**Kick-off memo: self-propelled pallet wrapping robot**

Packaging dealers want a machine for warehouses that wrap 10 to 50 loads a day. It drives round a standing pallet and winds stretch film from bottom to top. The dealers deliver it by van and service it themselves. We plan 200 a year.

**It must work with**
- Film rolls 500 mm wide, up to 229 mm across, on a 76 mm core, 16 kg.
- Pallets 145 mm high. Loads are up to 1,800 mm tall, from 800 x 600 mm and 100 kg upward, and must not be shifted.
- Ordinary mains for recharging, 100 to 240 V.

**Targets**
- Film pull set by hand, up to 100 N.
- At least 30 m/min round the load, in a clear lane 750 mm wide.
- Passes a doorway 900 mm wide and 2,100 mm high. No longer than 1,300 mm.
- At most 250 kg without film, the limit of the dealers' van lifts.
- 50 loads a charge at two minutes each, recharged within 10 hours.
- Parked on a 5 degree ramp, it neither rolls nor tips.
- One person can move it when it is switched off. Whatever they hold takes 200 N.

**Safety**
- If it touches a person or an object at full speed, it stops before its rigid parts arrive. Stopping must not depend on software.
- A raised film roll must not fall if a lifting part breaks.
- EN 415-6 applies.

**Surroundings**
Indoors, dry dusty concrete, 5 to 40 °C.

**Service**
A dealer's fitter exchanges any main assembly with hand tools and without cutting a lead.

**Cost**
Works cost of 5,000 euros. We are a sheet-metal and welding shop with a small machine room. Tooling for the whole product may cost 15,000 euros, and two fitters do all the assembly.

**Design reasoning**

Directions: forward is the way it drives; the pallet is on its left.

## What the film does to the robot

1. **Worst case.** With the roll at the top, the film's middle is 1,745 mm above the floor. 100 N of side pull there gives 175 N m toward the pallet. The lane keeps the robot narrow, so weight and wheel positions must answer this.

2. **Wrap height.** The roll's lower edge starts at 75 mm, beside the pallet. A lift of 1,420 mm brings the upper edge to 75 + 500 + 1,420 = 1,995 mm.

## Standing up to the pull on a narrow track

3. **Two driven wheels and a caster.** A single driven and steered wheel also needs two motors, and a turntable besides. Two driven wheels steer by their difference in speed. They are 200 mm across on a 380 mm track, with the axle under the mast's back.

4. **Caster off centre.** The side pull moves 175 / 0.38 = 460 N from the outer wheel to the inner one. I estimate 745 N on the outer wheel at rest, so just under 300 N remains. The caster carries about 925 N and stands 60 mm toward the pallet. On the centre line it would cost the outer wheel another 925 x 60 / 380 = 146 N. A steel counterweight stands on the far side. The batteries (35 kg) sit in a cast-iron slab over the nose and balance the film carriage.

5. **Tip rollers.** Three nylon rollers run 6 mm above the floor, two behind the drive axle and one under the nose. They catch it if it rocks.

6. **Drive torque.** Taking 229 kg with film, 0.3 m/s² and 2% rolling resistance:
   - Film dragging straight back: (100 + 69 + 45) / 2 x 0.1 m = 10.7 N m a wheel on average.
   - Film pulling sideways: film and feeler together turn the robot with 100 x 0.162 + 46 x 0.272 = 28.7 N m. That is 7.6 N m at a wheel, 13.3 with acceleration and rolling resistance.

   A 130 W gear motor gives 0.41 x 58 x 0.7 = 16.6 N m, and 3,000 / 58 rpm gives 32.5 m/min. Its shaft takes 2 kN overhung; I estimate 1.2 kN. The spring brakes hold 0.8 x 58 = 46 N m each.

## Following the pallet

7. **A feeler, not an optical sensor.** Light beams fall into the gaps between pallet blocks. Two acetal wheels on a rocker carry two belts, one above the other. The lower one runs 87 to 134 mm above the floor, where it meets the pallet's blocks and top boards. The arm swings 10 degrees each way and turns a potentiometer 7:1.

8. **Light enough for a 100 kg load.** The spring pulls 134 N at 63 mm from the pivot, which gives 134 x 63 / 182 = 46 N at the belts. At a friction of 0.25 the load resists 245 N, more than the film's 100 N too.

## Lifting the roll, and not dropping it

9. **Chain, not screw.** A 20 mm screw with 4 mm lead would turn at 1,230 rpm over 1.7 m, above its whirling speed of at most 840 in simple end bearings. An 08B chain has no such limit. Carriage (estimated 22 kg) and roll weigh 373 N. With all of it taken at the roll's axis, the overhang presses each pair of polyethylene shoes with 373 x 213 / 207 = 384 N. At a friction of 0.2 that adds 2 x 0.2 x 384 = 154 N, and I estimate 50 N more from side loads. The 100 W gear motor is rated 750 N at 4.9 m/min.

10. **Mast closed to a box.** The film twists the mast with about 21 N m. An open channel of 96 x 105 x 3 mm would turn by several degrees over 1,560 mm. A welded 3 mm web brings that well below one degree.

11. **Fall catch.** The same web has slots every 50 mm. The chain holds back a pawl; if it breaks or goes slack, a spring swings the pawl into a slot.

12. **Film brake.** Powered rollers would stretch the film further, but need another motor and gears, which the cost aim rules out. The film turns a rubber-covered roller, 64 mm across, against a friction disc. With the nut fully down the spring gives 313 N, so the brake alone pulls with 313 x 0.35 x 31 / 32 = 106 N.

## Stopping on touch

13. **A bumper with stroke.** A laser scanner costs too much here. Two stainless bands slide back 110 mm under the deck and open a switch on either side. A 53:1 gear would give 36 m/min, or 0.6 m/s. With the carriage up and a floor grip of 0.5, I estimate 87 mm of braking from there, 24 mm of delay and 4 mm for the switch: 115 mm, which is 5 too many. A longer stroke would drive the bumper's tails into the brakes' release knobs, so the wheels are geared 58:1. At 0.54 m/s the robot needs 87 x (32.5 / 36)² + 22 + 4 = 97 mm.

14. **Hard-wired chain.** Stop button, bumper switches and safety relay lie in series with the contactor's coil and all three brakes. The relay watches a safety edge under the carriage.

## Moving it by hand

15. **Handle round the roll.** The roll reaches 210 mm right of centre; the 32 x 2 mm tube passes at 259. At its root, 200 N gives 104 N m and 104,000 / 1,331 = 78 N/mm².

## How the pieces are made at 200 a year

- **Deck, mast, carriage, feeler arm:** S235, laser-cut, bent and welded, then powder-coated. Threads that must line up follow in a jig after welding.
- **Hood:** ABS, vacuum-formed with 3 degrees of draft. The tool should fit the budget; an injection mould wouldn't.
- **Ballast:** sand-cast iron, with the battery pocket cast in.
- **Rails and bumper bands:** stainless sheet, which needs no paint where things slide.
- **Shafts, hubs, rollers, feeler wheels:** turned. **Shoes:** milled HDPE.
- **Bought:** gear motors, wheels, caster, chain, batteries, charger, switches, bearings.

## Leads

The two leads to the carriage run in an energy chain beside the lift chain. Plugs part the harness at the mast's foot, at both ends of the energy chain and at the handle. Motor leads pass the deck in grommets.

## Order of assembly

1. Weld and coat the frames.
2. Fit tip rollers, counterweight, gear motors, wheels, bumper switches, caster and bumper.
3. Tie the harness into the mast; fit mast, slide, guards and rails.
4. Thread, join and tension the chain.
5. Fit stops, feeler arm, rocker, wheels and belts.
6. Fit ballast, electrical plate, batteries and rear panels.
7. Hang the carriage, load film, fit handle and hood, then the bumper's upper part, which isn't drawn yet.

## Check against the memo

| Target | Verdict |
|---|---|
| Film roll, 16 kg | Met by calculation: 373 N of weight and about 204 N of friction against 750 N |
| Load height 1,800 | Met: film to 1,995 mm |
| Loads from 800 x 600 | To be tested |
| 100 kg load stays put | Whole load: met by calculation at a friction of 0.25, and against tipping with 175 N m of 981 x 0.3 = 294; turning on the spot to be tested. Light top layers need less film pull; to be tested |
| Film pull 100 N | To be tested: 106 N at an assumed lining friction of 0.35 |
| 30 m/min | Met on straight sides: 32.5; corners to be tested |
| Lane 750 | Missed. 744 mm on straight sides, but in corners the handle swings out an estimated 100 to 130 mm further. Question to the dealers: will 744 + 130 = 874 mm at the corners do, plus what the longer nose and the guards add? May the straight sides pass 750 as well, since they leave the handle's side guard only 750 - 744 = 6 mm? |
| Doorway | Height met with the carriage down: 1,956 of 2,100. Raised, its knob stands at 825 + 1,420 = 2,245, so it must come down first. Width met without the guards: 762, about 830 with the feeler fully out; to be checked once the guards' strokes are known |
| Length 1,300 | Met: 1,143, and 1,143 + 140 - 72 = 1,211 with the bumper moved forward |
| 250 kg | Met: 195 kg nominal; adding up the pieces gives about 213, which leaves 250 - 213 = 37 kg for the taller bumper and the guards; to be weighed with them |
| 50 loads a charge | To be tested: 22 A throughout would take 22 x 1.67 h = 37 Ah, and the 55 Ah batteries give less than their rating at that current |
| Recharge in 10 h from ordinary mains | Mains met: the charger takes 100 to 240 V. Time not shown: 55 / 8 = 6.9 h at full current, but the last part goes in at a falling one; to be worked out from the batteries' charging curve |
| 5 degree ramp | Rolling met: 229 x 9.81 x sin 5° = 196 N against 920 N at the brakes and (213 x 9.81 - 925) x 0.5 = 580 N of grip. Tipping to be tested; I estimate 7 degrees on the wheels, 12 with the tip rollers |
| Moved by hand, 200 N | Handle tube met: 78 N/mm² against a yield of 235; its joint to the button box and the pulling force to be tested |
| Stops on touch | Low obstacles: 110 - 97 = 13 mm to spare at a floor grip of 0.5; to be tested. Dust (a grip under 71 x 0.5 / 84 = 0.42) or a full battery (near 36 m/min) would use them up. A speed limit outside the software, and a longer stroke with the release knobs moved, have to be worked out. Missed above 160 mm: the hood's lip arrives after 72 mm, at up to 0.32 m/s. The bumper must reach up to the hood's top and stand 140 mm ahead of the lip. Its upper part must slide without jamming when pushed at the top edge, and unscrew to let the hood off forward. Missed at the handle and the feeler too, which open no stop switch. The handle's front and outer side and the feeler's front need sprung guards on switches in the stop chain; their strokes have to be worked out, and the doorway leaves them 900 - 830 = 70 mm of width |
| Stop without software | Met: hard-wired |
| Roll must not fall | Catch fitted against a broken chain; its blow on pawl, pin, lug and web has to be calculated, then tested. Missed if the lug or the pawl's pin breaks, since chain and catch both hang on them: a second catch, fixed to the slide plate itself, has to be worked out |
| EN 415-6, dust and temperature | To be tested, once the stop chain's performance level is worked out |
| Exchange without cutting leads | Met: carriage, handle and mast have plugs of their own, and the drives' leads unplug at the board |
| 5,000 euros | Not costed; served by the mechanical film brake, the touch bumper and the sheet-metal build |
| Tooling 15,000 euros | Not costed; served by the vacuum-formed hood and the sand-cast ballast |
| Two fitters, 200 a year | Not shown; the assembly has to be timed |

**Open weak spots.** At peak motor torque the nose would lift onto the rear tip rollers, so the speed ramp stays below it; the motors' current limit must be set to match. After a stop against an obstacle, someone releases the brakes and pulls the robot back; the supplier must confirm that both releases stay open by themselves.

The model that follows still has the low bumper with its short stroke, and lacks the guards, the speed limit outside the software and the second catch. It can't be released until all of these are put right. The lane is for the dealers to settle.

design.py (build123d, millimetres) builds the pieces and their assembly, and ends with product, the parts list, where each made piece names the folder of its shop programs. Its other words: bodies: what moves as one, the first standing still; joins: how the copies of a body hold; joints: a tree, each at 0 in the pose drawn; stops: copies that meet at the end of a range; couples: gears, screws, belts and cables; followers: pushed along until they touch; rolls: how it runs on the floor; springs: their two ends; cables: drawn only; order: each copy with the way it comes from, and how far; show: about six seconds of the product at work; along: threaded on before the wire is fixed; carries: the load of its use; yearly: how many are made in a year; spec: the ratings, loads, sizes and flows of such a product; drives: what moves each axis; tools: tool points with their payload. Part 1 of 5:

FILE: design.py
"""Self-propelled pallet wrapper. The nose points to -y; y = 0 is the mast's front face."""

import functools
import math

from build123d import *


def sin(angle):
    return math.sin(math.radians(angle))


def cos(angle):
    return math.cos(math.radians(angle))


def tan(angle):
    return math.tan(math.radians(angle))


def polar(radius, angle, about=(0, 0)):
    return (about[0] + radius * cos(angle), about[1] + radius * sin(angle))


def pairs(*spots):
    """Each spot and its mirror image across the centre line."""
    return [(side * x, y) for x, y in spots for side in SIDES]


def clip_eye(bore):
    """Where a P-clip's eye lies: from the screw, and from the face."""
    return (bore / 2 + 7.3, bore / 2 + 1.5)


SIDES = (1, -1)
X, Y, Z = Vector(1, 0, 0), Vector(0, 1, 0), Vector(0, 0, 1)
PITCH = {3: 0.5, 4: 0.7, 5: 0.8, 6: 1, 8: 1.25, 10: 1.5, 12: 1.75}
CORE = {3: 2.5, 4: 3.3, 5: 4.2, 6: 5, 8: 6.8, 10: 8.5, 12: 10.2}
CLEAR = {3: 3.4, 4: 4.5, 5: 5.5, 6: 6.6, 8: 9, 10: 11}
FINE = 1.5  # pitch of the M16 threads
PRESS, PIN_FIT, SHAFT_FIT = 0.08, 0.03, 0.01  # interference of turned plugs, of m6 dowels and r7 bushes, and of k6 journals
HOUSING_FIT, PLASTIC_FIT = 0.02, 0.09  # of M7 bearing seats in metal, and of seats in acetal
CLINCH = {4: (5.4, 7.9, 2), 6: (8.7, 11, 4)}  # self-clinching nuts: hole, body, height
B6001, B6002, B6004, B6005 = (12, 28, 8, 17.1), (15, 32, 9, 20.4), (20, 42, 12, 27), (25, 47, 12, 32)  # bore, outside, width, inner ring

# Chassis
NOSE_Y, BACK_Y = -293, 134
DECK_R, DECK_Z, DECK_T = 211, 160, 15
DECK_TOP = DECK_Z + DECK_T
SKIRT_X, SKIRT_T, SKIRT_Z, SKIRT_END = 207, 3, 35, -38  # the brakes' release knobs stand between its ends and the wheel guards
SKIRT = (SKIRT_X, -438, 182)  # half width, front and radius of the nose, which is set back for the bumper's stroke
NOSE_ANGLE, NOSE_FLAT = 50, 4  # of skirt and bands: where the nose's arc ends, and the flat before the shoulder's begins
AXLE_Y, AXLE_Z = 104, 100  # under the mast's back, so that the carriage hangs close behind it
ARCH_X, ARCH_TOP, ARCH_KNEE, TYRE_GAP = 144, 203, 149, 4  # inside the wheel guards, which fall at 45 degrees behind the knee
ARCH_Y, ARCH_BACK = (AXLE_Y - side * (AXLE_Z + TYRE_GAP) for side in SIDES)
ARCH_SLOPE = ARCH_BACK - ARCH_KNEE
GUARD_WIDE, GUARD_T, GUARD_BEND, GUARD_Z = 71, 3, 3, 30  # too low for a shoe, before and behind each tyre
HEEL_AT, HEEL_D, HEEL_WIDE, HEEL_SHOULDER, HEEL_Z = (191, 21), 30, 15, (10, 16), 10  # rollers inside the guards, which meet the floor if the nose rises 4 degrees
LEG_AT, LEG_T, LEG_WIDE = (-115, -350), 10, 40  # a third roller, on the side that the caster leaves open, meets it at 2 degrees
CASTER_AT, CASTER_D, CASTER_TRAIL = (60, -322), 100, 35  # toward the pallet, so that the outer wheel keeps its grip under the film's pull
CASTER_PLATE, CASTER_PAD_T, CASTER_HOLES = (105, 85), 25, pairs((40, -30), (40, 30))
CASTER_Z = DECK_Z - CASTER_PAD_T
DECK_GROMMETS, DECK_CLIPS = [(-62, -128), (12, -128)], pairs((105, -155))
GROMMET_HOLE, SMALL_HOLE, CLIP_T, CLIP_BORE = 26, 16, 2, 5.4
CLIP_EYE = clip_eye(CLIP_BORE)
PANEL_T, PANEL_X, PANEL_Z, PANEL_TAB = 2, 54, 150, (520, 620)
PANEL_SCREWS, PANEL_MAST_SCREW = (82, 104), (50, 590)
ISOLATOR_AT, INLET_AT, INLET_CUT, INLET_SCREW_X = (163, 410), (163, 330), (27.5, 31), 18  # beside the parked carriage
VENT, VENTS = (60, 5), [(125, z + 12 * k) for z in (215, 520) for k in range(5)]  # let out the charger's heat and the batteries' gas

# Ballast and batteries
BALLAST_R, BALLAST_T, BALLAST_BACK, POCKET_DEEP = 196, 28, -144, 16
BALLAST_TOP = DECK_TOP + BALLAST_T
BALLAST_SCREWS = [*pairs((168, -205)), (0, -452)]
WEIGHT_X, WEIGHT_T, WEIGHT_Y, WEIGHT_HIGH = -154, 80, (-84, 114), 180  # on the side away from the pallet, against the film's pull
WEIGHT_TOE = (-136, 250)  # front and top of the part that reaches under the charger
WEIGHT_SCREWS = [(WEIGHT_X, -110), (WEIGHT_X, -35)]
BATTERY, BATTERY_X, BATTERY_Y = (138, 229, 208), 70, -292
BATTERY_Z = BALLAST_TOP - POCKET_DEEP
BATTERY_TOP = BATTERY_Z + BATTERY[2]
TERMINAL_X, TERMINAL_Y, TERMINAL_HIGH = 45, 92, 14
TIE_X, TIE_LONG, TIE_DEEP, BAR_T = 160, 220, 14, 5

# Hood
HOOD_FOOT, HOOD_BACK, HOOD_WALL, DRAFT = 160, 138, 3, 3
HOOD_R, LIP_R, LIP_TOP, STEP_TOP = 208, 215, 178, 186
CROWN_Y, CROWN_Z, CROWN_R, CAMBER_R, SHOULDER_R = 60, 655, 720, 1000, 80
COLLAR = Plane((0, 100, 681), x_dir=X, z_dir=(0, sin(3), cos(3)))
TRAY = Plane((68, -230, 566), x_dir=X, z_dir=(0, sin(21), -cos(21)))
PAD_TILT = 11
PAD = Plane((-90, -325, 557), x_dir=X, z_dir=(0, -sin(PAD_TILT), cos(PAD_TILT)))
HOOD_SCREW_Y, HOOD_SCREW_Z = (-230, -45), 168
HOOD_CORNER = 5
MAST_SLOT = (-50, 50, -4)  # from x, to x, front
ARM_NOTCH = (-31, 59, 224)  # from y, to y, top; leaves room for the stops to give
WHEEL_ARCH = (ARCH_Y - GUARD_T - 3, ARCH_TOP + GUARD_T + 3)  # front, top
PAD_WINDOW = (-142, -36, -298, -152)  # in plan
KEYPAD, KEYPAD_T, MEMBRANE = (144, 196), 3, (108, 162)
KEYPAD_SCREWS = [(x, y) for x in (-60, 36) for y in (9, 187)]
KEY_D, GASKET_T, GASKET_SET = 17, 1.5, 1  # the gasket, free and squeezed
KEYS = [(-34, 143), (-11, 143), *((x, y) for x in (-34, -11) for y in (46, 68, 90)), *((x, y) for x in (19, 42) for y in (68, 90))]
DISPLAY_AT, DISPLAY = (31, 143), (28, 50)

# Three sealed right-angle gear motors under the deck
GEARBOX, GEARBOX_WIDE, GEARBOX_HOLES = 76, 62, pairs((28, -28), (28, 28))
PILOT_D, PILOT_HIGH, PILOT_PLAY = 55, 4, 0.3
MOTOR_D, WHEEL_MOTOR, LIFT_MOTOR = 60, (128, 34), (114, 50)  # lengths of motor and brake; the lift's includes its encoder
RELEASE_AT = (213, -21)  # the knob of a wheel brake's hand release, behind the furthest reach of the bumper
MOTOR_PLATE_T, MOTOR_PLATE_HALF, MOTOR_SLOT = 10, 46, 34  # the shaft leaves downward through the slot
SHAFT_D, COLLAR_D, COLLAR_LONG, HUB_LONG = 25, 31, 16, 45
HUB_X = ARCH_X + COLLAR_LONG
KEY_LONG, WHEEL_KEY_LONG = 18, 32  # DIN 6885 8 x 7
WASHER_D, WASHER_T, LOCK_T = 34, 4, 2.5
PAN_T, PAN_X, PAN_SCREWS = 2, 54, (72, 136)

# Mast and lift
MAST_WIDE, MAST_DEEP, MAST_T, MAST_TOP = 96, 105, 3, 1910
FOOT_T, FOOT_X, FOOT_FRONT, CAP_T = 10, 84, -35, 8
MAST_Z, CAP_Z = DECK_TOP + FOOT_T, MAST_TOP - CAP_T
MAST_X = MAST_WIDE / 2
FOOT_SCREWS = pairs((69, -14), (69, 118))
DOWELS, DOWEL_D, DOWEL_LONG, DOWEL_PLAY = pairs((40, -18)), 8, 24, 0.1  # locate the mast on the deck
DUCT_SCREWS, DUCT, DUCT_Z = (708, 1313, 1814), (36, 20, 2), (340, 1830)
DUCT_TIES = [440 + 200 * k for k in range(7)]
PLUG_X, MAST_GROMMET_Z = -27, 290
RAIL_FRONT, RAIL_BACK, RAIL_LIP, RAIL_T, RAIL_GAP = 87, 145, 25, 3, 5
RAIL_SCREW_Y, RAIL_MIDDLE = 96, (MAST_Z + CAP_Z) / 2
RAIL_SCREWS = [RAIL_MIDDLE + 320 * (k - 2.5) for k in range(6)]
CHAIN_PITCH, LINKS, SPROCKET_TEETH, SPROCKET_LONG, TOOTH_WIDE = 12.7, 288, 15, 28, 7.2  # ISO 606 08B-1
SPROCKET_R = CHAIN_PITCH / 2 / sin(180 / SPROCKET_TEETH)
CHAIN_X, LIFT_Y, CHAIN_WIDE, CHAIN_PIN = 10, 82, 15, 4.45
LIFT_PLATE_X = CHAIN_X - TOOTH_WIDE / 2 - COLLAR_LONG
CHAIN_SPAN = (LINKS - SPROCKET_TEETH) * CHAIN_PITCH / 2
CHAIN_WINDOW = (20, 88)
IDLER_Z, IDLER_BORE, IDLER_WIDE = AXLE_Z + CHAIN_SPAN, 16, 18.3
FORK, FORK_SLOT, FORK_BELOW, FORK_ROOT, FORK_ABOVE, FORK_SCREWS = 30, 18.5, 18, 39, 59, (-8, 8)
JACK_SCREWS, JACK_LONG = pairs((9, 0)), 16  # two screws pull the fork up, and two lock it
BUFFER_AT, BUFFER_HIGH = (-14, 134), 20
STROKE = 1420
SLIDE_Z = MAST_Z + BUFFER_HIGH
SLIDE_LONG = CAP_Z - BUFFER_HIGH - STROKE - SLIDE_Z
SLIDE_MIDDLE = SLIDE_Z + SLIDE_LONG / 2
SLIDE_Y, SLIDE_T, SLIDE_WIDE = 166, 10, 80
SHOE_FRONT, SHOE_LONG, SHOE_PLAY, SIDE_PLAY, LIP_PLAY = 132, 50, 0.3, 0.6, 1.5  # a shoe bears on the rail's faces, never on its cut edge
SHOE_X, SHOE_CHAMFER = (5, MAST_X - MAST_T - RAIL_T - SIDE_PLAY), 3
SHOE_SCREW_X, SHOE_SCREW_Z, SHOE_SINK, SHOE_SINK_D, SHOE_SLEEVE_D, SLEEVE_FLANGE = 15, 14, 8, 13, 9, 1.5
SHOE_Z = (SLIDE_LONG - SHOE_LONG) / 2
COVER_T, COVER_PLAY = 2, 1.5  # two guards close the mast's back but for the lug's slot
CARRIAGE_SCREWS, CARRIAGE_DOWELS, SMALL_DOWEL = pairs((25, -45), (25, 45)), pairs((25, 0)), 6
BEACON_Y, BEACON_D, BEACON_HIGH = 45, 40, 46
SWITCH_Y, SWITCH_HOLES, SWITCH_WIDE, SWITCH_PLUG, SWITCH_PAD_T = 117, ((-10, 27), (10, 27)), 30, 57, 5  # EN 50047; a pad for its threads sets it 5 off the mast
LEVER_LONG, LEVER_T, LEVER_ROLLER, ROLLER_WIDE = 46, 3, 9, 7
STRIKER_Z, STRIKER_T, STRIKER_LONG = 421, 10, 36  # a cam with 45 degree ramps
STRIKER_X = MAST_X + SWITCH_PAD_T + SWITCH_WIDE + LEVER_T + ROLLER_WIDE / 2
SWITCH_MOST, SWITCH_SWING = 70, 28  # as sold, and with the slide on its buffer; the contacts open at 20 degrees, 8 mm earlier
SWITCH_LEAD = STRIKER_LONG / 2 + LEVER_ROLLER / cos(45) - LEVER_LONG * (1 + sin(SWITCH_SWING) - cos(SWITCH_SWING))
TOP_SWITCH_Z, LOW_SWITCH_Z = STRIKER_Z + STROKE + SWITCH_LEAD, STRIKER_Z - SWITCH_LEAD
MAST_OUTLET = (24, 1850)  # for the top switch's cable

# Chain anchor and fall catch. The chain ends in a pawl and holds it back; if it breaks or goes slack, a spring
# swings the pawl into the slots of the web that closes the mast to a box.
WEB_Y, WEB_T, WEB_TOP, WEB_GROMMET, WEB_HOLE = 62, 3, 1790, (35, 1079), 14
ANCHOR_Z, STRAND_Y = AXLE_Z + 17.5 * CHAIN_PITCH, LIFT_Y + SPROCKET_R
PAWL_Y, PAWL_WIDE, PAWL_R, PAWL_PLAY, PAWL_SWING, PAWL_PIN = 84, 25, 13, 0.5, 16, (12, 40)
PAWL_NOSE = [(-13, PAWL_R), (-25, -26), (-14, -26)]  # from the pivot, once it has swung in
PAWL_TAIL, PAWL_FORK = STRAND_Y + 7 - PAWL_Y, (19, CHAIN_WIDE + 0.4)  # the fork: its root, its width
LADDER_SLOT, LADDER = (PAWL_WIDE + 4, 36), [304 + 50 * k for k in range(30)]
CLEVIS = PAWL_WIDE + 2 * PAWL_PLAY
CATCH_Y, CATCH_HIGH, CHEEK_T, CATCH_POCKET = (69, 104), 30, 5, (10, 12.5, 20)  # pocket: behind the pivot, across, deep
CATCH_Z = ANCHOR_Z + PAWL_R
CATCH_SPRING = dict(wire=1.6, outer=12, active_coils=7, free_length=32.5)  # 106 N; 37 N in the chain holds the pawl back
LUG_T, LUG_Z, LUG_ROOT, LUG_WINDOW = 8, (252, 370), (266, 396), (101, 121, 276, 336)  # window: from y, to y, from z, to z
LUG_X, LUG_SLOT = CHAIN_X - (CLEVIS + LUG_T) / 2, LUG_T + 2 * COVER_PLAY
LINK_T, LINK_WAY = 1.5, (16, 32)  # the link and its nuts go in through rails and guards, just behind the mast's sides
LINK_PIN = LINK_T + PAWL_WIDE + 6.5

# Energy chain between the web and a lip of the left guard
CARRIER, CARRIER_BORE, CARRIER_R, CARRIER_Y, CARRIER_LOW = (12, 16), (8, 11), 28, 77, 224
CARRIER_END, CARRIER_FLOOR, CARRIER_SCREWS, CARRIER_Z = 28, 5, (8, 20), (256, 1010)  # z: the moving and the fixed end
CARRIER_X = (LUG_X - (LUG_T + CARRIER[0]) / 2, MAST_X - MAST_T - CARRIER[0] / 2)
TROUGH_X = 31
LEAD_D, LEAD_Z, LEAD_APART, LEAD_TUBE = 3.5, 290, 12, (9, 7, 60)  # the tubes let the leads through with their plugs on
LEAD_HOLE, LEAD_WAY = LEAD_TUBE[0] - 0.1, LEAD_APART + LEAD_TUBE[0] + 1

# Connectors part the harness at the mast's foot, at both ends of the energy chain and at the handle.
LEAD_PLUG, TRUNK_PLUG = (6.5, 26, 5, 4), (20, 58, 16, 8)  # M5 and M16: across, long, thread and its length
TRUNK_CLIP = (-28, 400)
HATCH_AT, HATCH, HATCH_COVER, HATCH_T, HATCH_SCREWS = (34, 1030), (42, 160), (54, 208), 2, pairs((14, -92), (14, 92))  # in the mast's right side
HANDLE_SOCKET, HANDLE_PLUG = (6, 15), (15, 42, 8)  # M12, IEC 61076-2-101: ends of the socket's two threads; the plug across, long, and its thread

# Handle
HANDLE_Z, HANDLE_D, HANDLE_WALL, HANDLE_BEND, RISER_BEND = 872, 32, 2, 120, 64
HANDLE_X, HANDLE_FRONT, HANDLE_BACK = -275, 35, 505
FLANGE, FLANGE_T, FLANGE_HOLES, FLANGE_BORE, HANDLE_WAY = (56, 62), 15, pairs((18, -22), (18, 22)), 26, 16
NUT_PLATE, NUT_PLATE_T = (2 * (WEB_Y - HANDLE_FRONT), 80), 10  # reaches from the mast's fold to the web
BOX_X, BOX_Y, BOX_Z, BOX_T = 85, (465, 560), (965, 1021), 2
BOX_SCREW_X, BOX_SCREW_Z, BOX_LIP = 60, 980, 24
BAR_Y, BAR_Z, BAR_D, BAR_HALF, GRIP_D = 538, 994, 25, 177, 32
STOP_AT, BUTTONS, BUTTON_HOLE = (50, 495), [(-58 + 34 * k, 490) for k in range(3)], 22.5  # ahead, back and reset; IEC 60947-5-1 mounting holes

# Bumper
BAND_Z, BAND_HIGH, BAND_T = 55, 100, 1.5
INNER_BAND, OUTER_BAND = (217, -553, 192), (222.5, -580, 192)  # half width, front and radius of the nose
BUMPER_Z, BUMPER_Y, SHOULDER = BAND_Z + BAND_HIGH / 2, -170, (8, 8)  # the heads hold the bands' tails in against the switches
BUMPER_SCREWS = [BUMPER_Z - side * 22 for side in SIDES]
BUMPER_TRAVEL, BUMPER_YAW = 110, 1.5  # it slides back under the deck, further than the robot runs on; a push on a flank swings it
BLOCK, BLOCK_T, BAND_PAD, BAND_PAD_T = (28, 72), 8, BUMPER_TRAVEL + 28, 4
BAND_END = BUMPER_Y + (BAND_PAD - BUMPER_TRAVEL) / 2
FLARE_Y, FLARE, FLARE_ANGLE = BAND_END + 4, 11, 30  # the inner band's tails are the cams of the switches
TONGUE_X, TONGUE_Z, TONGUE_T, TONGUE_HEAD, TONGUE_Y, FINGER, FINGER_END = 165, 68, 4, 26, -300, 14, -125
NOSE_PLATE_Y, NOSE_PLATE_T, NOSE_PLATE, NOSE_SLOT = -140, 5, 32, (FINGER + 8, TONGUE_T + 0.6)
TONGUE_WAY = (51, 69)  # a slot in the skirt's shoulder, from and to degrees off the nose
PLUNGER_Y, PLUNGER_TRAVEL, PLUNGER_PRESSED, PLUNGER_ROLLER = -143.5, 6, 4, 7  # the contacts open after 1.5, which is 4 of the bumper's stroke
PLUNGER_THREAD, PLUNGER_HOLE = 12, 12.5  # a nut clamps each switch to the skirt, with its roller set along the stroke
BUMPER_SPRING = dict(wire=1.5, outer=20, active_coils=22, free_length=215)  # 20 to 61 N each


def shoulder(half, front, nose):
    """Radius and centre of the arc that leads from a pointed nose into its straight side at +x."""
    x, y = nose * sin(NOSE_ANGLE) + NOSE_FLAT * cos(NOSE_ANGLE), front + nose * (1 - cos(NOSE_ANGLE)) + NOSE_FLAT * sin(NOSE_ANGLE)
    radius = (half - x) / (1 - sin(NOSE_ANGLE))
    return radius, (half - radius, y + radius * cos(NOSE_ANGLE))


# Feeler
PIVOT, SWING = (112, 14), 10
ARM_T, ARM_BEND, ARM_WIDE, ARM_TOP, ARM_LOW, CRANK_X = 10, 12, 40, 219, 59, 239
ARM_KNEE = (344, -45)
ROCKER_AT, TOE, ROCK = (375, -168), 11, 15
ROCKER_T, ROCKER_WIDE, ROCKER_STOP, ROCKER_PIN_D, FEELER_SPAN = 8, 48, 45, 8, 192
HUB_D, HUB_BORE, HUB_HIGH, PIN_D, PIN_FLANGE, BUSH_FLANGE = 36, 24, 80, 20, 3, 2
HUB_NECK_D, HUB_NECK_HIGH = 32, 26  # the rocker's hub stands between the ribs of the wheels
PIN_HIGH = PIN_FLANGE + 2 * BUSH_FLANGE + HUB_HIGH + 0.3
ROCKER_Z = ARM_LOW + ARM_T + PIN_FLANGE + BUSH_FLANGE
FEELER_D, FEELER_Z, FEELER_HIGH, DISH_D, DISH_DEEP, DISH_SLOPE, DISH_BLEND = 150, 85, 107, 88, 15, 8, 6
HOLLOW_D, HOLLOW_DEEP = 124, 45  # lightens the wheels from below
BELT_WIDE, BELT_T, BELT_LIP = 47, 2.5, 2
AXLE_FOOT = FEELER_Z + HOLLOW_DEEP - ROCKER_Z - ROCKER_T
AXLE_HIGH = AXLE_FOOT + FEELER_HIGH - HOLLOW_DEEP - DISH_DEEP + 0.3
LEVER_ANGLE, LEVER_WIDE, LEVER_END, SECTOR_SCREWS, SECTOR_T = 255, 26, 100, (42, 74), 6
SPUR_MODULE, SECTOR_TEETH, POT_TEETH, BACKLASH = 1.5, 140, 20, 0.1
POT_R = SPUR_MODULE * (SECTOR_TEETH + POT_TEETH) / 2
POT_TOP, POT_FOOT_SCREWS, POT_PINION = 207, [(-7, -44), (7, -44)], (8, 8)  # pinion: hub, teeth
STOP_R, STOP_D, STOP_FOOT_D, STOP_HIGH, STOP_SINK = 92, 20, 26, 42, 9
CUSHION_D, CUSHION_HIGH = 40, 20  # polyurethane sleeves of 85 Shore A, which catch the arm at each corner of the pallet
STOP_ANGLE = SWING + math.degrees(math.asin((LEVER_WIDE + CUSHION_D) / 2 / STOP_R))
STOPS = [polar(STOP_R, LEVER_ANGLE + side * STOP_ANGLE, PIVOT) for side in SIDES]
ARM_POST, ANCHOR_POST, SPRING_Z, POST_NECK = (185, PIVOT[1]), (122, 120), 233, 10
SPRING_WAY = (Vector(ANCHOR_POST) - Vector(ARM_POST)).normalized()
FEELER_SPRING = dict(wire=2.8, outer=24, active_coils=19, free_length=96)  # from hook to hook; 45 to 51 N at the belts
SPRING_HOOKS = [Vector(*post, SPRING_Z) + SPRING_WAY * side * (POST_NECK + FEELER_SPRING["wire"]) / 2 for post, side in ((ARM_POST, -1), (ANCHOR_POST, 1))]

# Film carriage
CARRIAGE_Y, CARRIAGE_T, CARRIAGE_BEND, CARRIAGE_X = SLIDE_Y + SLIDE_T, 6, 8, (-100, 176)
BASE_Z, HEAD_TOP, HEAD_X, CARRIAGE_BACK = 40, 612, 28, 402
WAIST_X, WAIST_Y, WAIST_Z = 100, 240, 470  # narrower beside the left wheel, the inlet and the isolator
BASE_TOP, HEAD_Z = BASE_Z + CARRIAGE_T, HEAD_TOP - CARRIAGE_T
HEAD_SCREWS = [(55, 566), (150, 566)]
EDGE, EDGE_FRONT, EDGE_WAY = (12, 14), 26, (72, 216)  # the safety edge all round the base; wider under its bend
CARRIAGE_CLIPS = [(4, 510), (83, 150)]
ROLL_AT, ROLL_Z, FILM_WIDE, ROLL_D, CORE_D = (-95, 325), 75, 500, 229, 76  # standard machine roll on a 3 inch core
SPINDLE_D, SPINDLE_TOP, KEEPER_TOP, KNOB_Z, STEM_ENDS = 28, 565, 600, 800, (24, 14)
SPINDLE_PAD_D, SPINDLE_Z = 90, BASE_TOP + CARRIAGE_T
SPACER_LONG, SEAT_LIP, WAVE_WASHER = 11, 3, (46, 39, 3)  # the washer as fitted; it is 5 high when free
STEM_NECK, STEM_RELIEF = 7.7, 4  # DIN 76 thread undercut
BRAKE_AT, GUIDES = (106, 340), [(98, 266), (152, 266)]  # 215 degrees of wrap; the film leaves close behind the rails, so that it twists the slide little
HOUSING_D, HOUSING_HIGH, HOUSING_SCREWS = 70, 15, [polar(28, 90 + 120 * k) for k in range(3)]
ROLLER_D, ROLLER_BORE, SLEEVE_D, PLUG_LONG, JOURNAL_NECK, JOURNAL_COLLAR = 50, 41, 64, 25, 4, 3
ROLLER_Z = BASE_TOP + HOUSING_HIGH + JOURNAL_NECK + JOURNAL_COLLAR
ROLLER_LONG = HEAD_Z + BASE_TOP - 2 * ROLLER_Z
DISC_D, DISC_T, STEM_D, STEM_TOP = 84, 11, 16, 688
LINING_BORE, LINING_T, DRIVE_PINS, DRIVE_PIN, DRIVE_PIN_OUT = 32, 5, pairs((32, 0)), (4, 8), 3  # two pins turn each lining
BRAKE_PLATE_D, BRAKE_PLATE_T, BRAKE_PLATE_SCREWS = 116, 6, [polar(50, 270 + 120 * k) for k in range(3)]  # leads the heat into the carriage
DISC_Z = HEAD_TOP + BRAKE_PLATE_T + LINING_T
DISC_KEY_Z, DISC_KEY_LONG, DISC_KEYWAY = DISC_Z + 9, 16, (5.05, 2.3)  # DIN 6885 5 x 5
NUT_Z, NUT_D, NUT_HIGH, NUT_SPIGOT = 674, 38, 17, 4
NUT_DOWN, NUT_OFF = 8, 13
STEM_THREAD = STEM_TOP - NUT_Z + NUT_SPIGOT + NUT_DOWN * FINE
BRAKE_SPRING = dict(wire=3.5, outer=34, active_coils=4, free_length=52)
GUIDE_D, GUIDE_GAP, GUIDE_SHAFT = 32, 10, 15
GUIDE_LONG = HEAD_Z - BASE_TOP
EYE_AT, EYE, EYE_HOLES = (152, 249, 657), (50, 18, 26), [(-18, 0), (6, 0)]

# Electrical plate, with its spots as x and z
TRAY_Y, TRAY_T, TRAY_X, TRAY_TOP, TRAY_SCREWS = -148, 3, 168, 532, pairs((120, -163), (40, -163))
BOARD_AT, BOARD, BOARD_T, STANDOFF = (-60, 440), (190, 130), 1.6, 10
BOARD_HOLES = [(x, y) for x in (-89, 0, 89) for y in (-59, 59)]
CHARGER_AT, CONTACTOR_AT, FUSE_AT, RELAY_AT, SIREN_AT = (-60, 305), (85, 470), (100, 385), (108, 330), (110, 268)
TRAY_GROMMET, TRAY_CLIP = (140, 440), (-95, 512)
EARS = {"Charger": (CHARGER_AT, 92), "Contactor": (CONTACTOR_AT, 28), "Fuse holder": (FUSE_AT, 44), "Siren": (SIREN_AT, 29), "Safety relay": (RELAY_AT, 44)}
EAR_T, UNIT_SCREWS = 3, [(x + side * half, z) for (x, z), half in EARS.values() for side in SIDES]
PANEL_EARTH, PLATE_EARTH, DECK_EARTH, STAR_WASHER_T, LUG_RING_T = (175, 285), (140, 235), (155, -95), 0.6, 0.8
SOCKETS = {  # on the board
    "supply": (-80, -28), "contactor": (-80, 4), "left motor": (-42, -54), "right motor": (24, -54), "lift motor": (68, -54),
    "left brake": (48, 24), "right brake": (62, 24), "lift brake": (85, 24), "coil": (-76, 56), "siren": (-65, 56), "left bumper": (-54, 56),
    "right bumper": (-43, 56), "handle": (-28, 56), "beacon": (-13, 56), "safety relay": (2, 39), "potentiometer": (14, 56), "encoder": (27, 56),
    "photocell": (40, 56), "top switch": (52, 56), "low switch": (63, 56), "charger": (74, 56), "keypad": (84, 36),
}


# Features that many pieces share

FOOTED = (Align.CENTER, Align.CENTER, Align.MIN)
HUNG = (Align.CENTER, Align.CENTER, Align.MAX)


def face(origin, up=Z, across=None):
    """A plane through origin that looks along up."""
    return Plane(origin, x_dir=across or (Y if abs(Vector(up).X) > 0.9 else X), z_dir=up)


def on(origin, up=Z, across=None):
    return face(origin, up, across).location


def level(z):
    return Plane.XY.offset(z)


def under(z, spots):
    """The underside at z, and the spots as it sees them."""
    return face((0, 0, z), -Z), [(x, -y) for x, y in spots]


def drill(plane, spots, d, depth):
    with Locations(plane), Locations(*spots):
        Cylinder(d / 2, depth, align=HUNG, mode=Mode.SUBTRACT)


def blind(plane, spots, d, depth):
    """Holes that end in the drill's point."""
    drill(plane, spots, d, depth)
    with Locations(plane.offset(-depth)), Locations(*spots):
        Cone(0, d / 2, 0.3 * d, align=HUNG, mode=Mode.SUBTRACT)


def tap(plane, spots, size, depth):
    """Blind threads, drilled three pitches deeper."""
    drill(plane, spots, size, depth)
    drill(plane, spots, CORE[size], depth + 3 * PITCH[size])


def sink(plane, spots, size, depth):
    """Holes for ISO 10642 countersunk screws."""
    with Locations(plane), Locations(*spots):
        CounterSinkHole(CLEAR[size] / 2, 1.12 * size, depth, counter_sink_angle=90)


def keyway(z, length, d=SHAFT_D, wide=8, deep=4):
    """A DIN 6885 keyway in a shaft along z, on its +y side."""
    with BuildSketch(face((0, d / 2 - deep, z), Y, Z)) as slot:
        SlotOverall(length, wide)
    extrude(slot.sketch, amount=wide, mode=Mode.SUBTRACT)


def keyed_bore(d=SHAFT_D, wide=8, deep=3.3):
    Cylinder(d / 2, 200, mode=Mode.SUBTRACT)
    Box(wide, d / 2 + deep, 200, align=(Align.CENTER, Align.MIN, Align.CENTER), mode=Mode.SUBTRACT)


def spun(*outline):
    """Revolves an outline of (diameter, z) about z."""
    with BuildSketch(Plane.XZ) as section:
        with BuildLine():
            Polyline([(d / 2, z) for d, z in outline], close=True)
        make_face()
    revolve(section.sketch, Axis.Z)


def stepped(outside, inside=(), edge=0.5):
    """Revolves steps of (diameter, length) from z = 0 about z, with a stepped bore; edge is the lead-in on both ends."""

    def run(steps, inward):
        points, z = [], 0
        for d, length in steps:
            points += [(d, z), (d, z + length)]
            z += length
        (first, _), (last, _), cut = points[0], points[-1], 2 * edge * inward
        return [(first - cut, 0), (first, edge), *points[1:-1], (last, z - edge), (last - cut, z)] if edge else points

    out = run(outside, 1)
    spun(*out, *(run(inside, -1)[::-1] if inside else [(0, out[-1][1]), (0, 0)]))


def folded(plane, corners, thick, radius):
    """The edge of a bent sheet, through the corners of its middle line."""
    with BuildSketch(plane) as edge:
        with BuildLine():
            FilletPolyline(*corners, radius=radius + thick / 2)
        trace(line_width=thick)
    return edge.sketch.clean()


def nosed(z, radius, centre, back):
    """A plan with a half-round nose and straight sides."""
    with BuildSketch(level(z)) as plan:
        with BuildLine():
            ThreePointArc((-radius, centre), (0, centre - radius), (radius, centre))
            Polyline((radius, centre), (radius, back), (-radius, back), (-radius, centre))
        make_face()
    return plan.sketch


def prow(z, outline, thick, back, flare=0):
    """The edge of a rolled strip with a pointed nose and straight sides, which may end in a leg that flares outward."""
    (half, front, nose), (radius, centre) = outline, shoulder(*outline)
    corner = (half - thick / 2, back)
    with BuildSketch(level(z)) as edge:
        with BuildLine():
            tip = CenterArc((0, front + nose), nose - thick / 2, 270 - NOSE_ANGLE, 2 * NOSE_ANGLE)
            flank = CenterArc(centre, radius - thick / 2, 270 + NOSE_ANGLE, 90 - NOSE_ANGLE)
            flat = Line(tip @ 1, flank @ 0)
            side = FilletPolyline(flank @ 1, corner, polar(flare, 90 - FLARE_ANGLE, corner), radius=1.5 * thick) if flare else Line(flank @ 1, corner)
            mirror([*flat.edges(), *flank.edges(), *side.edges()], about=Plane.YZ)
        trace(line_width=thick)
    return edge.sketch.clean()


def block(x, y, z, mode=Mode.ADD):
    """A box between two values of each coordinate."""
    with Locations((min(x), min(y), min(z))):
        Box(abs(x[1] - x[0]), abs(y[1] - y[0]), abs(z[1] - z[0]), align=Align.MIN, mode=mode)


def rounded(plane, wide, long, corner, amount, at=(0, 0), mode=Mode.ADD):
    """Extrudes a rectangle with round corners."""
    with BuildSketch(plane) as outline:
        with Locations(at):
            RectangleRounded(wide, long, corner)
    extrude(outline.sketch, amount=amount, mode=mode)


def slots(plane, spots, long, wide, amount):
    with BuildSketch(plane) as outline:
        with Locations(spots):
            SlotOverall(long, wide)
    extrude(outline.sketch, amount=amount, mode=Mode.SUBTRACT)


def housed(size, fit=HOUSING_FIT):
    """Diameter and depth of a bearing's seat."""
    return size[1] - fit, size[2]


def tooth_gap(module, teeth, backlash):
    """One gap of a 20 degree involute gear, on its +x side."""
    pitch = module * teeth / 2
    base, root, tip = pitch * cos(20), pitch - 1.25 * module, pitch + 1.2 * module
    involute = lambda r: math.tan(math.acos(base / r)) - math.acos(base / r)
    half = lambda r: math.degrees((math.pi * module / 2 + backlash) / 2 / pitch + involute(max(r, base)) - involute(pitch))
    radii = [root + (tip - root) * k / 5 for k in range(6)]
    return [polar(r, half(r)) for r in radii] + [polar(r, -half(r)) for r in radii[::-1]]


def spur_teeth(teeth, angles, z, wide):
    with BuildSketch(level(z)) as gap:
        with BuildLine():
            Polyline(tooth_gap(SPUR_MODULE, teeth, BACKLASH), close=True)
        make_face()
    cutter = extrude(gap.sketch, amount=wide, dir=Z, mode=Mode.PRIVATE)
    add([cutter.rotate(Axis.Z, angle) for angle in angles], mode=Mode.SUBTRACT)


def boss(plane, wide, long, deep, draft, corner, edge, grow):
    """A drafted block that hangs under the plane, with round corners and a round top edge, grown all over."""
    side = 2 * grow * (1 / cos(draft) - tan(draft))
    with BuildPart() as shape:
        for height, more in ((grow, side), (grow - deep, side + 2 * deep * tan(draft))):
            with BuildSketch(plane.offset(height)):
                RectangleRounded(wide + more, long + more, corner + more / 2)
        loft(ruled=True)
        fillet(shape.faces().sort_by(Axis(plane.origin, plane.z_dir))[-1].edges(), edge + grow)
    return shape.part


# Hood and keypad


@functools.cache
def hood_body(wall):
    """The hood's outside (wall 0), or the forming tool that lies a wall inside it; both run on past the trim lines."""
    back, foot, top = HOOD_BACK + 40, HOOD_FOOT - 20, 720
    pocket = Plane(PAD.from_local_coords((-60, 60, -3)), x_dir=X, z_dir=-PAD.z_dir)
    plinth = Plane(PAD.from_local_coords((-3, 92, 0)), x_dir=X, z_dir=PAD.z_dir)
    details = [
        (boss(COLLAR, 170, 310, 120, 5, 20, 12, -wall), Mode.ADD, 8 + wall),
        (boss(TRAY, 58, 205, 80, 8, 10, 5, wall), Mode.SUBTRACT, 7 - wall),
        (boss(pocket, 286, 302, 90, 12, 8, 4, wall), Mode.SUBTRACT, 6 - wall),
        (boss(plinth, 168, 220, 130, DRAFT, 14, 6, -wall), Mode.ADD, 3 + wall),
    ]
    with BuildPart() as hood:
        # Drafted wall with its lip, round the nose and along both sides
        with BuildSketch(Plane.XZ.offset(-NOSE_Y)) as half:
            Polygon(
                (0, foot - wall), (LIP_R + (HOOD_FOOT - foot + wall) * tan(DRAFT), foot - wall),
                (LIP_R - (LIP_TOP - HOOD_FOOT) * tan(DRAFT), LIP_TOP), (HOOD_R, STEP_TOP),
                (HOOD_R - (top - STEP_TOP) * tan(DRAFT), top), (0, top), align=None,
            )
            fillet([v for v in half.vertices() if LIP_TOP - 1 < v.Y < STEP_TOP + 1], 7)
            if wall:
                with Locations((0, 400)):
                    Rectangle(100, 700)
                offset(amount=-wall)
                with Locations((0, foot)):
                    Rectangle(300, top - foot - 10, align=Align.MIN, mode=Mode.INTERSECT)
        revolve(axis=Axis((0, NOSE_Y, 0), -Z), revolution_arc=180)
        extrude(hood.faces().filter_by(Plane.XZ), amount=back - NOSE_Y, dir=Y)
        # Cambered crown that falls toward the nose, and its shoulder
        pivot = Axis((0, CROWN_Y, CROWN_Z - CROWN_R), X)
        with BuildSketch(Plane(pivot.position, x_dir=X, z_dir=(0, -cos(20), sin(20)))):
            with Locations((0, CROWN_R + 150)):
                Rectangle(500, 400)
            with Locations((0, CROWN_R - CAMBER_R)):
                Circle(CAMBER_R - wall, mode=Mode.SUBTRACT)
        revolve(axis=pivot, revolution_arc=90, mode=Mode.SUBTRACT)
        fillet([e for e in hood.edges(Select.LAST) if e.center().Y < back - 1 and e.geom_type == GeomType.BSPLINE], SHOULDER_R - wall)
        # Mast collar, tool tray, keypad pocket and keypad plinth, each blended in
        for shape, mode, blend in details:
            before = hood.part
            add(shape, mode=mode)
            split(bisect_by=Plane.XZ.offset(-back), keep=Keep.TOP)
            fillet([e for e in new_edges(before, shape, combined=hood.part) if e.center().Y < back - 1], blend)
    return hood.part


def make_hood():
    outside, inside = hood_body(0), hood_body(HOOD_WALL)
    with BuildPart() as hood:
        block((-250, 250), (-600, HOOD_BACK), (HOOD_FOOT, 720))
        add(outside, mode=Mode.INTERSECT)
        add(inside, mode=Mode.SUBTRACT)
        left, right, front = MAST_SLOT
        rounded(level(600), right - left, 200, HOOD_CORNER, 120, (0, front + 100), Mode.SUBTRACT)
        left, right, front, back = PAD_WINDOW
        rounded(level(500), right - left, back - front, HOOD_CORNER, 120, ((left + right) / 2, (front + back) / 2), Mode.SUBTRACT)
        front, back, top = ARM_NOTCH
        rounded(Plane.YZ.offset(180), back - front, 100, HOOD_CORNER, 50, ((front + back) / 2, top - 50), Mode.SUBTRACT)
        front, top = WHEEL_ARCH
        for side in SIDES:
            rounded(Plane.YZ.offset(side * 180), 200, 100, HOOD_CORNER, side * 50, (front + 100, top - 50), Mode.SUBTRACT)
        drill(PAD.offset(1), KEYPAD_SCREWS, CLEAR[4], 8)
        drill(Plane.YZ.offset(LIP_R + 5), [(y, HOOD_SCREW_Z) for y in HOOD_SCREW_Y], CLEAR[5], 2 * LIP_R + 10)
    return hood.part


def make_keypad_plate():
    with BuildPart() as plate:
        rounded(Plane.XY, *KEYPAD, 3, KEYPAD_T, (0, KEYPAD[1] / 2))
        rounded(Plane.XY, DISPLAY[0] + 1, DISPLAY[1] + 1, 1, KEYPAD_T, DISPLAY_AT, Mode.SUBTRACT)
        rounded(Plane.XY, 24, 5, 2, KEYPAD_T, (0, 112), Mode.SUBTRACT)  # for the membrane's tail
        drill(level(KEYPAD_T), KEYPAD_SCREWS, CLEAR[4], KEYPAD_T)
    return plate.part


def make_keypad_gasket():
    with BuildPart() as gasket:
        rounded(Plane.XY, KEYPAD[0] - 1, KEYPAD[1] - 1, 3, GASKET_T, (0, KEYPAD[1] / 2))
        rounded(Plane.XY, KEYPAD[0] - 24, KEYPAD[1] - 36, 5, GASKET_T, (0, KEYPAD[1] / 2), Mode.SUBTRACT)
        drill(level(GASKET_T), KEYPAD_SCREWS, 10.5, GASKET_T)  # washers in these holes set the squeeze
    return gasket.part


# Chassis

LEVER = Pos(*PIVOT) * Rot(0, 0, LEVER_ANGLE)  # x runs along the steering lever
POT = LEVER * Pos(POT_R, 0)
POT_SCREWS = [tuple((POT * Pos(*spot)).position)[:2] for spot in POT_FOOT_SCREWS]


def make_deck():
    top = level(DECK_TOP)
    with BuildPart() as deck:
        extrude(nosed(DECK_Z, DECK_R, NOSE_Y, BACK_Y), amount=DECK_T, dir=Z)
        for side in SIDES:
            block((side * ARCH_X, side * 250), (ARCH_Y - GUARD_T, BACK_Y), (DECK_Z, DECK_TOP), Mode.SUBTRACT)
        rounded(top, *CHAIN_WINDOW, 8, -DECK_T, (CHAIN_X, LIFT_Y), Mode.SUBTRACT)
        drill(top, DECK_GROMMETS, GROMMET_HOLE, DECK_T)
        drill(top, WEIGHT_SCREWS, CLEAR[10], DECK_T)
        sink(*under(DECK_Z, [PIVOT, ANCHOR_POST]), 8, DECK_T)
        drill(top, FOOT_SCREWS + BALLAST_SCREWS, 10, DECK_T)
        drill(top, STOPS, 8, DECK_T)
        drill(top, POT_SCREWS + DECK_CLIPS, 5, DECK_T)
        tap(top, [DECK_EARTH], 4, 8)
        drill(top, DOWELS, DOWEL_D - PIN_FIT, DECK_T)
        for side in SIDES:
            tap(face((side * DECK_R, 0, HOOD_SCREW_Z), side * X, Y), [(y, 0) for y in HOOD_SCREW_Y], 5, 11)
        tap(face((0, BACK_Y, HOOD_SCREW_Z), Y), pairs(*((x, 0) for x in PANEL_SCREWS)), 6, 12)
    return deck.part


PLUNGER_SEATS = [face((side * (SKIRT_X - SKIRT_T), PLUNGER_Y, BUMPER_Z), side * X, Z) for side in SIDES]


def make_skirt():
    """Keeps feet from under the deck, and carries the bumper's tongues in two slots."""
    radius, centre = shoulder(*SKIRT)
    with BuildPart() as skirt:
        extrude(prow(SKIRT_Z, SKIRT, SKIRT_T, SKIRT_END), amount=DECK_Z - SKIRT_Z, dir=Z)
        with BuildSketch(level(TONGUE_Z)):
            Polygon(*(polar(radius + reach, 270 + angle, centre) for reach, way in ((20, 1), (-20, -1)) for angle in TONGUE_WAY[::way]), align=None)
            mirror(about=Plane.YZ)
        extrude(amount=NOSE_SLOT[1] / 2, both=True, mode=Mode.SUBTRACT)
        drill(Plane.YZ.offset(SKIRT_X), [(BUMPER_Y, z) for z in BUMPER_SCREWS], 9, 2 * SKIRT_X)
        drill(Plane.YZ.offset(SKIRT_X), [(PLUNGER_Y, BUMPER_Z)], PLUNGER_HOLE, 2 * SKIRT_X)
    return skirt.part


def make_wheel_guard():
    """Wraps the tyre from before its nip to behind it."""
    half = GUARD_T / 2
    front, top, knee, back = ARCH_Y - half, ARCH_TOP + half, ARCH_KNEE + half * tan(22.5), ARCH_BACK + half
    with BuildPart() as guard:
        edge = folded(Plane.YZ, [(front, GUARD_Z), (front, top), (knee, top), (back, top - back + knee), (back, GUARD_Z)], GUARD_T, GUARD_BEND)
        extrude(edge, amount=GUARD_WIDE / 2, both=True)
        fillet(guard.edges().filter_by(Axis.Y).group_by(Axis.Z)[0], 5)
    return guard.part


def make_caster_pad():
    with BuildPart() as pad:
        rounded(Plane.XY, *CASTER_PLATE, 10, CASTER_PAD_T)
        drill(level(CASTER_PAD_T), CASTER_HOLES, 8, CASTER_PAD_T)
    return pad.part


def make_roller_leg():
    """x = 0 lies on the roller's side."""
    with BuildPart() as leg:
        block((0, LEG_T), (-LEG_WIDE / 2, LEG_WIDE / 2), (HEEL_Z, DECK_Z))
        chamfer(leg.edges().filter_by(Axis.X).group_by(Axis.Z)[0], 12)
        drill(Plane.YZ.offset(LEG_T), [(0, HEEL_AT[1])], 8, LEG_T)
    return leg.part


def make_nose_plate():
    """Stands off the skirt, seats a bumper spring, and guides the tongue's finger in its slot; the origin is on the spring's axis."""
    half = NOSE_PLATE / 2
    with BuildPart() as plate:
        block((-half, SKIRT_X - SKIRT_T - TONGUE_X), (0, NOSE_PLATE_T), (-half, half))
        slots(Plane.XZ, [(0, 0)], *NOSE_SLOT, -NOSE_PLATE_T)
    return plate.part


def make_bumper_block():
    with BuildPart() as pad:
        rounded(Plane.XY, *BLOCK, 4, BLOCK_T)
        drill(level(BLOCK_T), [(0, z - BUMPER_Z) for z in BUMPER_SCREWS], 6, BLOCK_T)
    return pad.part


def rear_panel():
    """Closes the hood's back on the +x side; a tab reaches forward to the mast."""
    front, arch = Plane.XZ.offset(-BACK_Y), ARCH_TOP + GUARD_T + 1
    edge = lambda z: HOOD_R - HOOD_WALL - 1.5 - (z - STEP_TOP) * tan(DRAFT)
    with BuildPart() as panel:
        with BuildSketch(front) as outline:
            Polygon(
                (PANEL_X, PANEL_Z), (ARCH_X - 1, PANEL_Z), (ARCH_X - 1, arch), (edge(arch), arch), (edge(631), 631), (76, 643),
                (75, 672), (PANEL_X, 672), align=None,
            )
            fillet([v for v in outline.vertices() if v.X > 150 and v.Y > 600], SHOULDER_R - 4)
            fillet([v for v in outline.vertices() if v.Y > 670 or v.Y < PANEL_Z + 1], 8)
        extrude(amount=-PANEL_T)
        y, x = BACK_Y + PANEL_T / 2, MAST_X + PANEL_T / 2
        extrude(folded(level(PANEL_TAB[0]), [(PANEL_X + 5, y), (x, y), (x, PANEL_MAST_SCREW[0] - 12)], PANEL_T, 2), amount=PANEL_TAB[1] - PANEL_TAB[0], dir=Z)
        drill(front, [(x, HOOD_SCREW_Z) for x in PANEL_SCREWS], CLEAR[6], PANEL_T)
        drill(Plane.YZ.offset(MAST_X + PANEL_T), [PANEL_MAST_SCREW], CLEAR[6], PANEL_T)
        slots(front, VENTS, *VENT, -PANEL_T)
    return panel.part


def make_left_rear_panel():
    front, blank = Plane.XZ.offset(-BACK_Y), rear_panel()
    with BuildPart() as panel:
        add(blank)
        drill(front, [ISOLATOR_AT], BUTTON_HOLE, PANEL_T)
        rounded(front, *INLET_CUT, 1, -PANEL_T, INLET_AT, Mode.SUBTRACT)  # for an IEC 60320 C14 inlet with a fuse drawer
        drill(front, [(INLET_AT[0] + side * INLET_SCREW_X, INLET_AT[1]) for side in SIDES], CLEAR[3], PANEL_T)
        drill(front, [PANEL_EARTH], 4, PANEL_T)
    return panel.part

def make_right_rear_panel():
    front, blank = Plane.XZ.offset(-BACK_Y), rear_panel()
    with BuildPart() as panel:
        add(blank)
        mirror(about=Plane.YZ, mode=Mode.REPLACE)
        rounded(front, 16, 72, 4, -PANEL_T, (LEVER_T / 2 - STRIKER_X, LOW_SWITCH_Z - 22), Mode.SUBTRACT)  # for the low switch's lever
    return panel.part


@functools.cache
def ballast_body():
    """The casting before it is drilled."""
    with BuildPart() as slab:
        lean = BALLAST_T * tan(2)
        loft([nosed(DECK_TOP, BALLAST_R, NOSE_Y, BALLAST_BACK), nosed(BALLAST_TOP, BALLAST_R - lean, NOSE_Y, BALLAST_BACK - lean)], ruled=True)
        seat = face((0, BATTERY_Y, BATTERY_Z), -Z)
        add(boss(seat, 2 * BATTERY_X + BATTERY[0] + 7, BATTERY[1] + 7, 2 * POCKET_DEEP, 3, 6, 3, 0), mode=Mode.SUBTRACT)
    return slab.part


def make_ballast():
    top, casting = level(BALLAST_TOP), ballast_body()
    with BuildPart() as slab:
        add(casting)
        drill(top, BALLAST_SCREWS, CLEAR[10], BALLAST_T)
        tap(top, pairs((TIE_X, BATTERY_Y)) + TRAY_SCREWS, 6, TIE_DEEP + 1)
    return slab.part


def make_counterweight():
    """A rebate clears the wheel guard."""
    (front, back), (rebate_y, rebate_top), (toe, toe_top), top = WEIGHT_Y, WHEEL_ARCH, WEIGHT_TOE, DECK_TOP + WEIGHT_HIGH
    with BuildPart() as weight:
        with BuildSketch(Plane.YZ.offset(WEIGHT_X)) as outline:
            Polygon(
                (toe, DECK_TOP), (rebate_y, DECK_TOP), (rebate_y, rebate_top), (back, rebate_top), (back, top), (front, top), (front, toe_top), (toe, toe_top),
                align=None,
            )
            fillet(outline.vertices(), 5)
        extrude(amount=WEIGHT_T / 2, both=True)
        tap(*under(DECK_TOP, WEIGHT_SCREWS), 10, 23)
    return weight.part


def make_battery_bar():
    with BuildPart() as bar:
        rounded(Plane.XY, 2 * TIE_X + 24, 30, 6, BAR_T)
        drill(level(BAR_T), pairs((TIE_X, 0)), CLEAR[6], BAR_T)
    return bar.part


def make_electrical_plate():
    y, z, back = TRAY_Y - TRAY_T / 2, BALLAST_TOP + TRAY_T / 2, Plane.XZ.offset(TRAY_T - TRAY_Y)
    with BuildPart() as plate:
        extrude(folded(Plane.YZ, [(TRAY_Y - 24, z), (y, z), (y, TRAY_TOP)], TRAY_T, 3), amount=TRAY_X, both=True)
        fillet(plate.edges().filter_by(Axis.Y).group_by(Axis.Z)[-1], 10)
        drill(level(BALLAST_TOP + TRAY_T), TRAY_SCREWS, CLEAR[6], TRAY_T)
        drill(back, [(BOARD_AT[0] + x, BOARD_AT[1] + y) for x, y in BOARD_HOLES], 4.2, TRAY_T)
        drill(back, UNIT_SCREWS, CLINCH[4][0], TRAY_T)
        drill(back, [PLATE_EARTH], 4, TRAY_T)
        drill(back, [TRAY_CLIP], 5, TRAY_T)
        drill(back, [TRAY_GROMMET], GROMMET_HOLE, TRAY_T)
    return plate.part


def make_control_board():
    with BuildPart() as board:
        rounded(Plane.XY, *BOARD, 3, BOARD_T)
        drill(level(BOARD_T), BOARD_HOLES, 3.2, BOARD_T)
    return board.part


# Drives


def motor_seat(y):
    """Takes a gearbox by its pilot, in a plate from x = 0; the slot lets the shaft in from below."""
    drill(Plane.YZ.offset(MOTOR_PLATE_T), [(y, AXLE_Z)], PILOT_D + PILOT_PLAY, MOTOR_PLATE_T)
    block((0, MOTOR_PLATE_T), (y - MOTOR_SLOT / 2, y + MOTOR_SLOT / 2), (0, AXLE_Z), Mode.SUBTRACT)
    return [(y + u, AXLE_Z + v) for u, v in GEARBOX_HOLES]


def make_wheel_motor_plate():
    """The arch's inner wall: it carries the gear motor and the wheel guard, and ends in a heel with a roller against tipping."""
    low, side = AXLE_Z - MOTOR_PLATE_HALF, Plane.YZ.offset(MOTOR_PLATE_T)
    with BuildPart() as plate:
        with BuildSketch(Plane.YZ) as outline:
            Polygon(
                (ARCH_Y, low), (AXLE_Y + MOTOR_PLATE_HALF, low), (HEEL_AT[0] - HEEL_D / 2, HEEL_Z), (ARCH_BACK, HEEL_Z),
                (ARCH_BACK, ARCH_TOP - ARCH_SLOPE), (ARCH_KNEE, ARCH_TOP), (ARCH_Y, ARCH_TOP), align=None,
            )
            fillet(outline.vertices(), GUARD_BEND)
        extrude(amount=MOTOR_PLATE_T)
        drill(side, motor_seat(AXLE_Y), CLEAR[8], MOTOR_PLATE_T)
        drill(side, [HEEL_AT], 8, MOTOR_PLATE_T)
    return plate.part


def make_lift_motor_plate():
    back = LIFT_Y + MOTOR_PLATE_HALF
    with BuildPart() as plate:
        block((0, MOTOR_PLATE_T), (LIFT_Y - MOTOR_PLATE_HALF, back), (AXLE_Z - MOTOR_PLATE_HALF, DECK_Z))
        sink(Plane.YZ.offset(MOTOR_PLATE_T), motor_seat(LIFT_Y), 8, MOTOR_PLATE_T)
        tap(face((MOTOR_PLATE_T / 2, back, 0), Y, Z), [(z, 0) for z in PAN_SCREWS], 5, 11)
    return plate.part


def make_gear_pan():
    """Closes round the sprocket: a side wall with three flaps, which lap the lift motor plate's edges."""
    x, low, top, half = PAN_X - PAN_T / 2, AXLE_Z - MOTOR_PLATE_HALF, DECK_Z - 1, MOTOR_PLATE_HALF + PAN_T / 2
    with BuildPart() as pan:
        ends = folded(level(low + 4), [(LIFT_PLATE_X, LIFT_Y - half), (x, LIFT_Y - half), (x, LIFT_Y + half), (LIFT_PLATE_X, LIFT_Y + half)], PAN_T, 2)
        extrude(ends, amount=top - low - 4, dir=Z)
        floor = folded(Plane.XZ.offset(-LIFT_Y), [(LIFT_PLATE_X, low - PAN_T / 2), (x, low - PAN_T / 2), (x, top)], PAN_T, 2)
        extrude(floor, amount=MOTOR_PLATE_HALF - 4, both=True)
        drill(face((LIFT_PLATE_X + MOTOR_PLATE_T / 2, LIFT_Y + MOTOR_PLATE_HALF + PAN_T, 0), Y, Z), [(z, 0) for z in PAN_SCREWS], CLEAR[5], PAN_T)
    return pan.part


def make_spacer():
    with BuildPart() as ring:
        stepped([(COLLAR_D, SPACER_LONG)], [(SHAFT_D + 0.1, SPACER_LONG)], 0.3)
    return ring.part


def make_end_washer():
    with BuildPart() as washer:
        stepped([(WASHER_D, WASHER_T)], [(8.4, WASHER_T)], 0.4)
    return washer.part


# Mast


def link_way(z):
    """The opening for the joining link and a socket wrench, on both sides of the chain."""
    rounded(Plane.YZ.offset(-MAST_X), *LINK_WAY, 4, MAST_WIDE, (MAST_DEEP + LINK_WAY[0] / 2, z), Mode.SUBTRACT)


def make_mast():
    x, y = MAST_X - MAST_T / 2, MAST_T / 2
    right, left = Plane.YZ.offset(MAST_X), Plane.YZ.offset(MAST_T - MAST_X)
    with BuildPart() as mast:
        extrude(folded(level(MAST_Z), [(-x, MAST_DEEP), (-x, y), (x, y), (x, MAST_DEEP)], MAST_T, 3), amount=CAP_Z - MAST_Z, dir=Z)
        drill(Plane.XZ, [(0, z) for z in DUCT_SCREWS], CLEAR[4], MAST_T)
        drill(Plane.XZ, [(PLUG_X, HANDLE_Z)], 14, MAST_T)
        drill(Plane.XZ, [(0, MAST_GROMMET_Z)], GROMMET_HOLE, MAST_T)
        for side in SIDES:
            sink(face((side * MAST_X, 0, 0), side * X, Z), [(z, -side * RAIL_SCREW_Y) for z in RAIL_SCREWS], 4, MAST_T)
        sink(right, [(CARRIER_Y, CARRIER_Z[1] + z) for z in CARRIER_SCREWS], 4, MAST_T)
        drill(right, [PANEL_MAST_SCREW], CLINCH[6][0], MAST_WIDE)
        drill(right, [MAST_OUTLET], 10, MAST_T)
        drill(left, [(HANDLE_FRONT + u, HANDLE_Z + v) for u, v in FLANGE_HOLES], CLEAR[6], MAST_T)
        drill(left, [(HANDLE_FRONT, HANDLE_Z)], HANDLE_WAY + 0.3, MAST_T)
        drill(Plane.XZ, [TRUNK_CLIP], 5, MAST_T)
        rounded(left, *HATCH, 8, -MAST_T, HATCH_AT, Mode.SUBTRACT)
        drill(left, [(HATCH_AT[0] + u, HATCH_AT[1] + v) for u, v in HATCH_SCREWS], CLINCH[4][0], MAST_T)
    return mast.part


def make_hatch_cover():
    """Brings the connectors of the carriage's two leads out with it."""
    with BuildPart() as cover:
        rounded(Plane.XY, *HATCH_COVER, 6, HATCH_T)
        drill(level(HATCH_T), HATCH_SCREWS, CLEAR[4], HATCH_T)
        drill(level(HATCH_T), [(0, 0)], 4, HATCH_T)
    return cover.part


def make_mast_web():
    """Stitch-welded between the mast's sides and between the chain's two strands."""
    front, half = Plane.XZ.offset(-WEB_Y), MAST_X - MAST_T
    with BuildPart() as web:
        block((-half, half), (WEB_Y, WEB_Y + WEB_T), (MAST_Z, WEB_TOP))
        with BuildSketch(front):
            with Locations([(CHAIN_X, z) for z in LADDER]):
                RectangleRounded(*LADDER_SLOT, 1)
        extrude(amount=-WEB_T, mode=Mode.SUBTRACT)
        drill(front, [WEB_GROMMET], WEB_HOLE, WEB_T)
    return web.part


def make_mast_foot():
    top = level(FOOT_T)
    with BuildPart() as foot:
        rounded(Plane.XY, 2 * FOOT_X, BACK_Y - FOOT_FRONT, 6, FOOT_T, (0, (BACK_Y + FOOT_FRONT) / 2))
        rounded(Plane.XY, MAST_WIDE, 40, 6, FOOT_T, (0, RAIL_BACK - 20))
        rounded(Plane.XY, *CHAIN_WINDOW, 8, FOOT_T, (CHAIN_X, LIFT_Y), Mode.SUBTRACT)
        rounded(Plane.XY, DUCT[0] + 4, DUCT[1] + 3, 2, FOOT_T, (0, MAST_T + DUCT[1] / 2 + 1), Mode.SUBTRACT)  # the duct goes in from below
        drill(top, FOOT_SCREWS, CLEAR[10], FOOT_T)
        drill(top, DOWELS, DOWEL_D + DOWEL_PLAY, FOOT_T)
        drill(top, [BUFFER_AT], 6, FOOT_T)
    return foot.part


def make_mast_cap():
    top = level(CAP_T)
    with BuildPart() as cap:
        rounded(Plane.XY, MAST_WIDE, RAIL_BACK, 2 * MAST_T, CAP_T, (0, RAIL_BACK / 2))
        drill(top, [(CHAIN_X, LIFT_Y + y) for y in FORK_SCREWS], CLEAR[8], CAP_T)
        drill(top, [(0, BEACON_Y)], 16, CAP_T)
        drill(top, [BUFFER_AT, *((CHAIN_X + x, LIFT_Y) for x, _ in JACK_SCREWS)], 6, CAP_T)
    return cap.part


def make_switch_pad():
    """Its origin is the switch's."""
    with BuildPart() as pad:
        rounded(Plane.YZ, 50, 28, 3, -SWITCH_PAD_T, (-9, SWITCH_HOLES[0][1]))
        drill(Plane.YZ, SWITCH_HOLES, 4, SWITCH_PAD_T)
    return pad.part


RAIL_X, RAIL_HALF = MAST_X - MAST_T - RAIL_T, (CAP_Z - MAST_Z) / 2 - RAIL_GAP
RAIL_HOLES = [(RAIL_SCREW_Y, z - RAIL_MIDDLE) for z in RAIL_SCREWS]
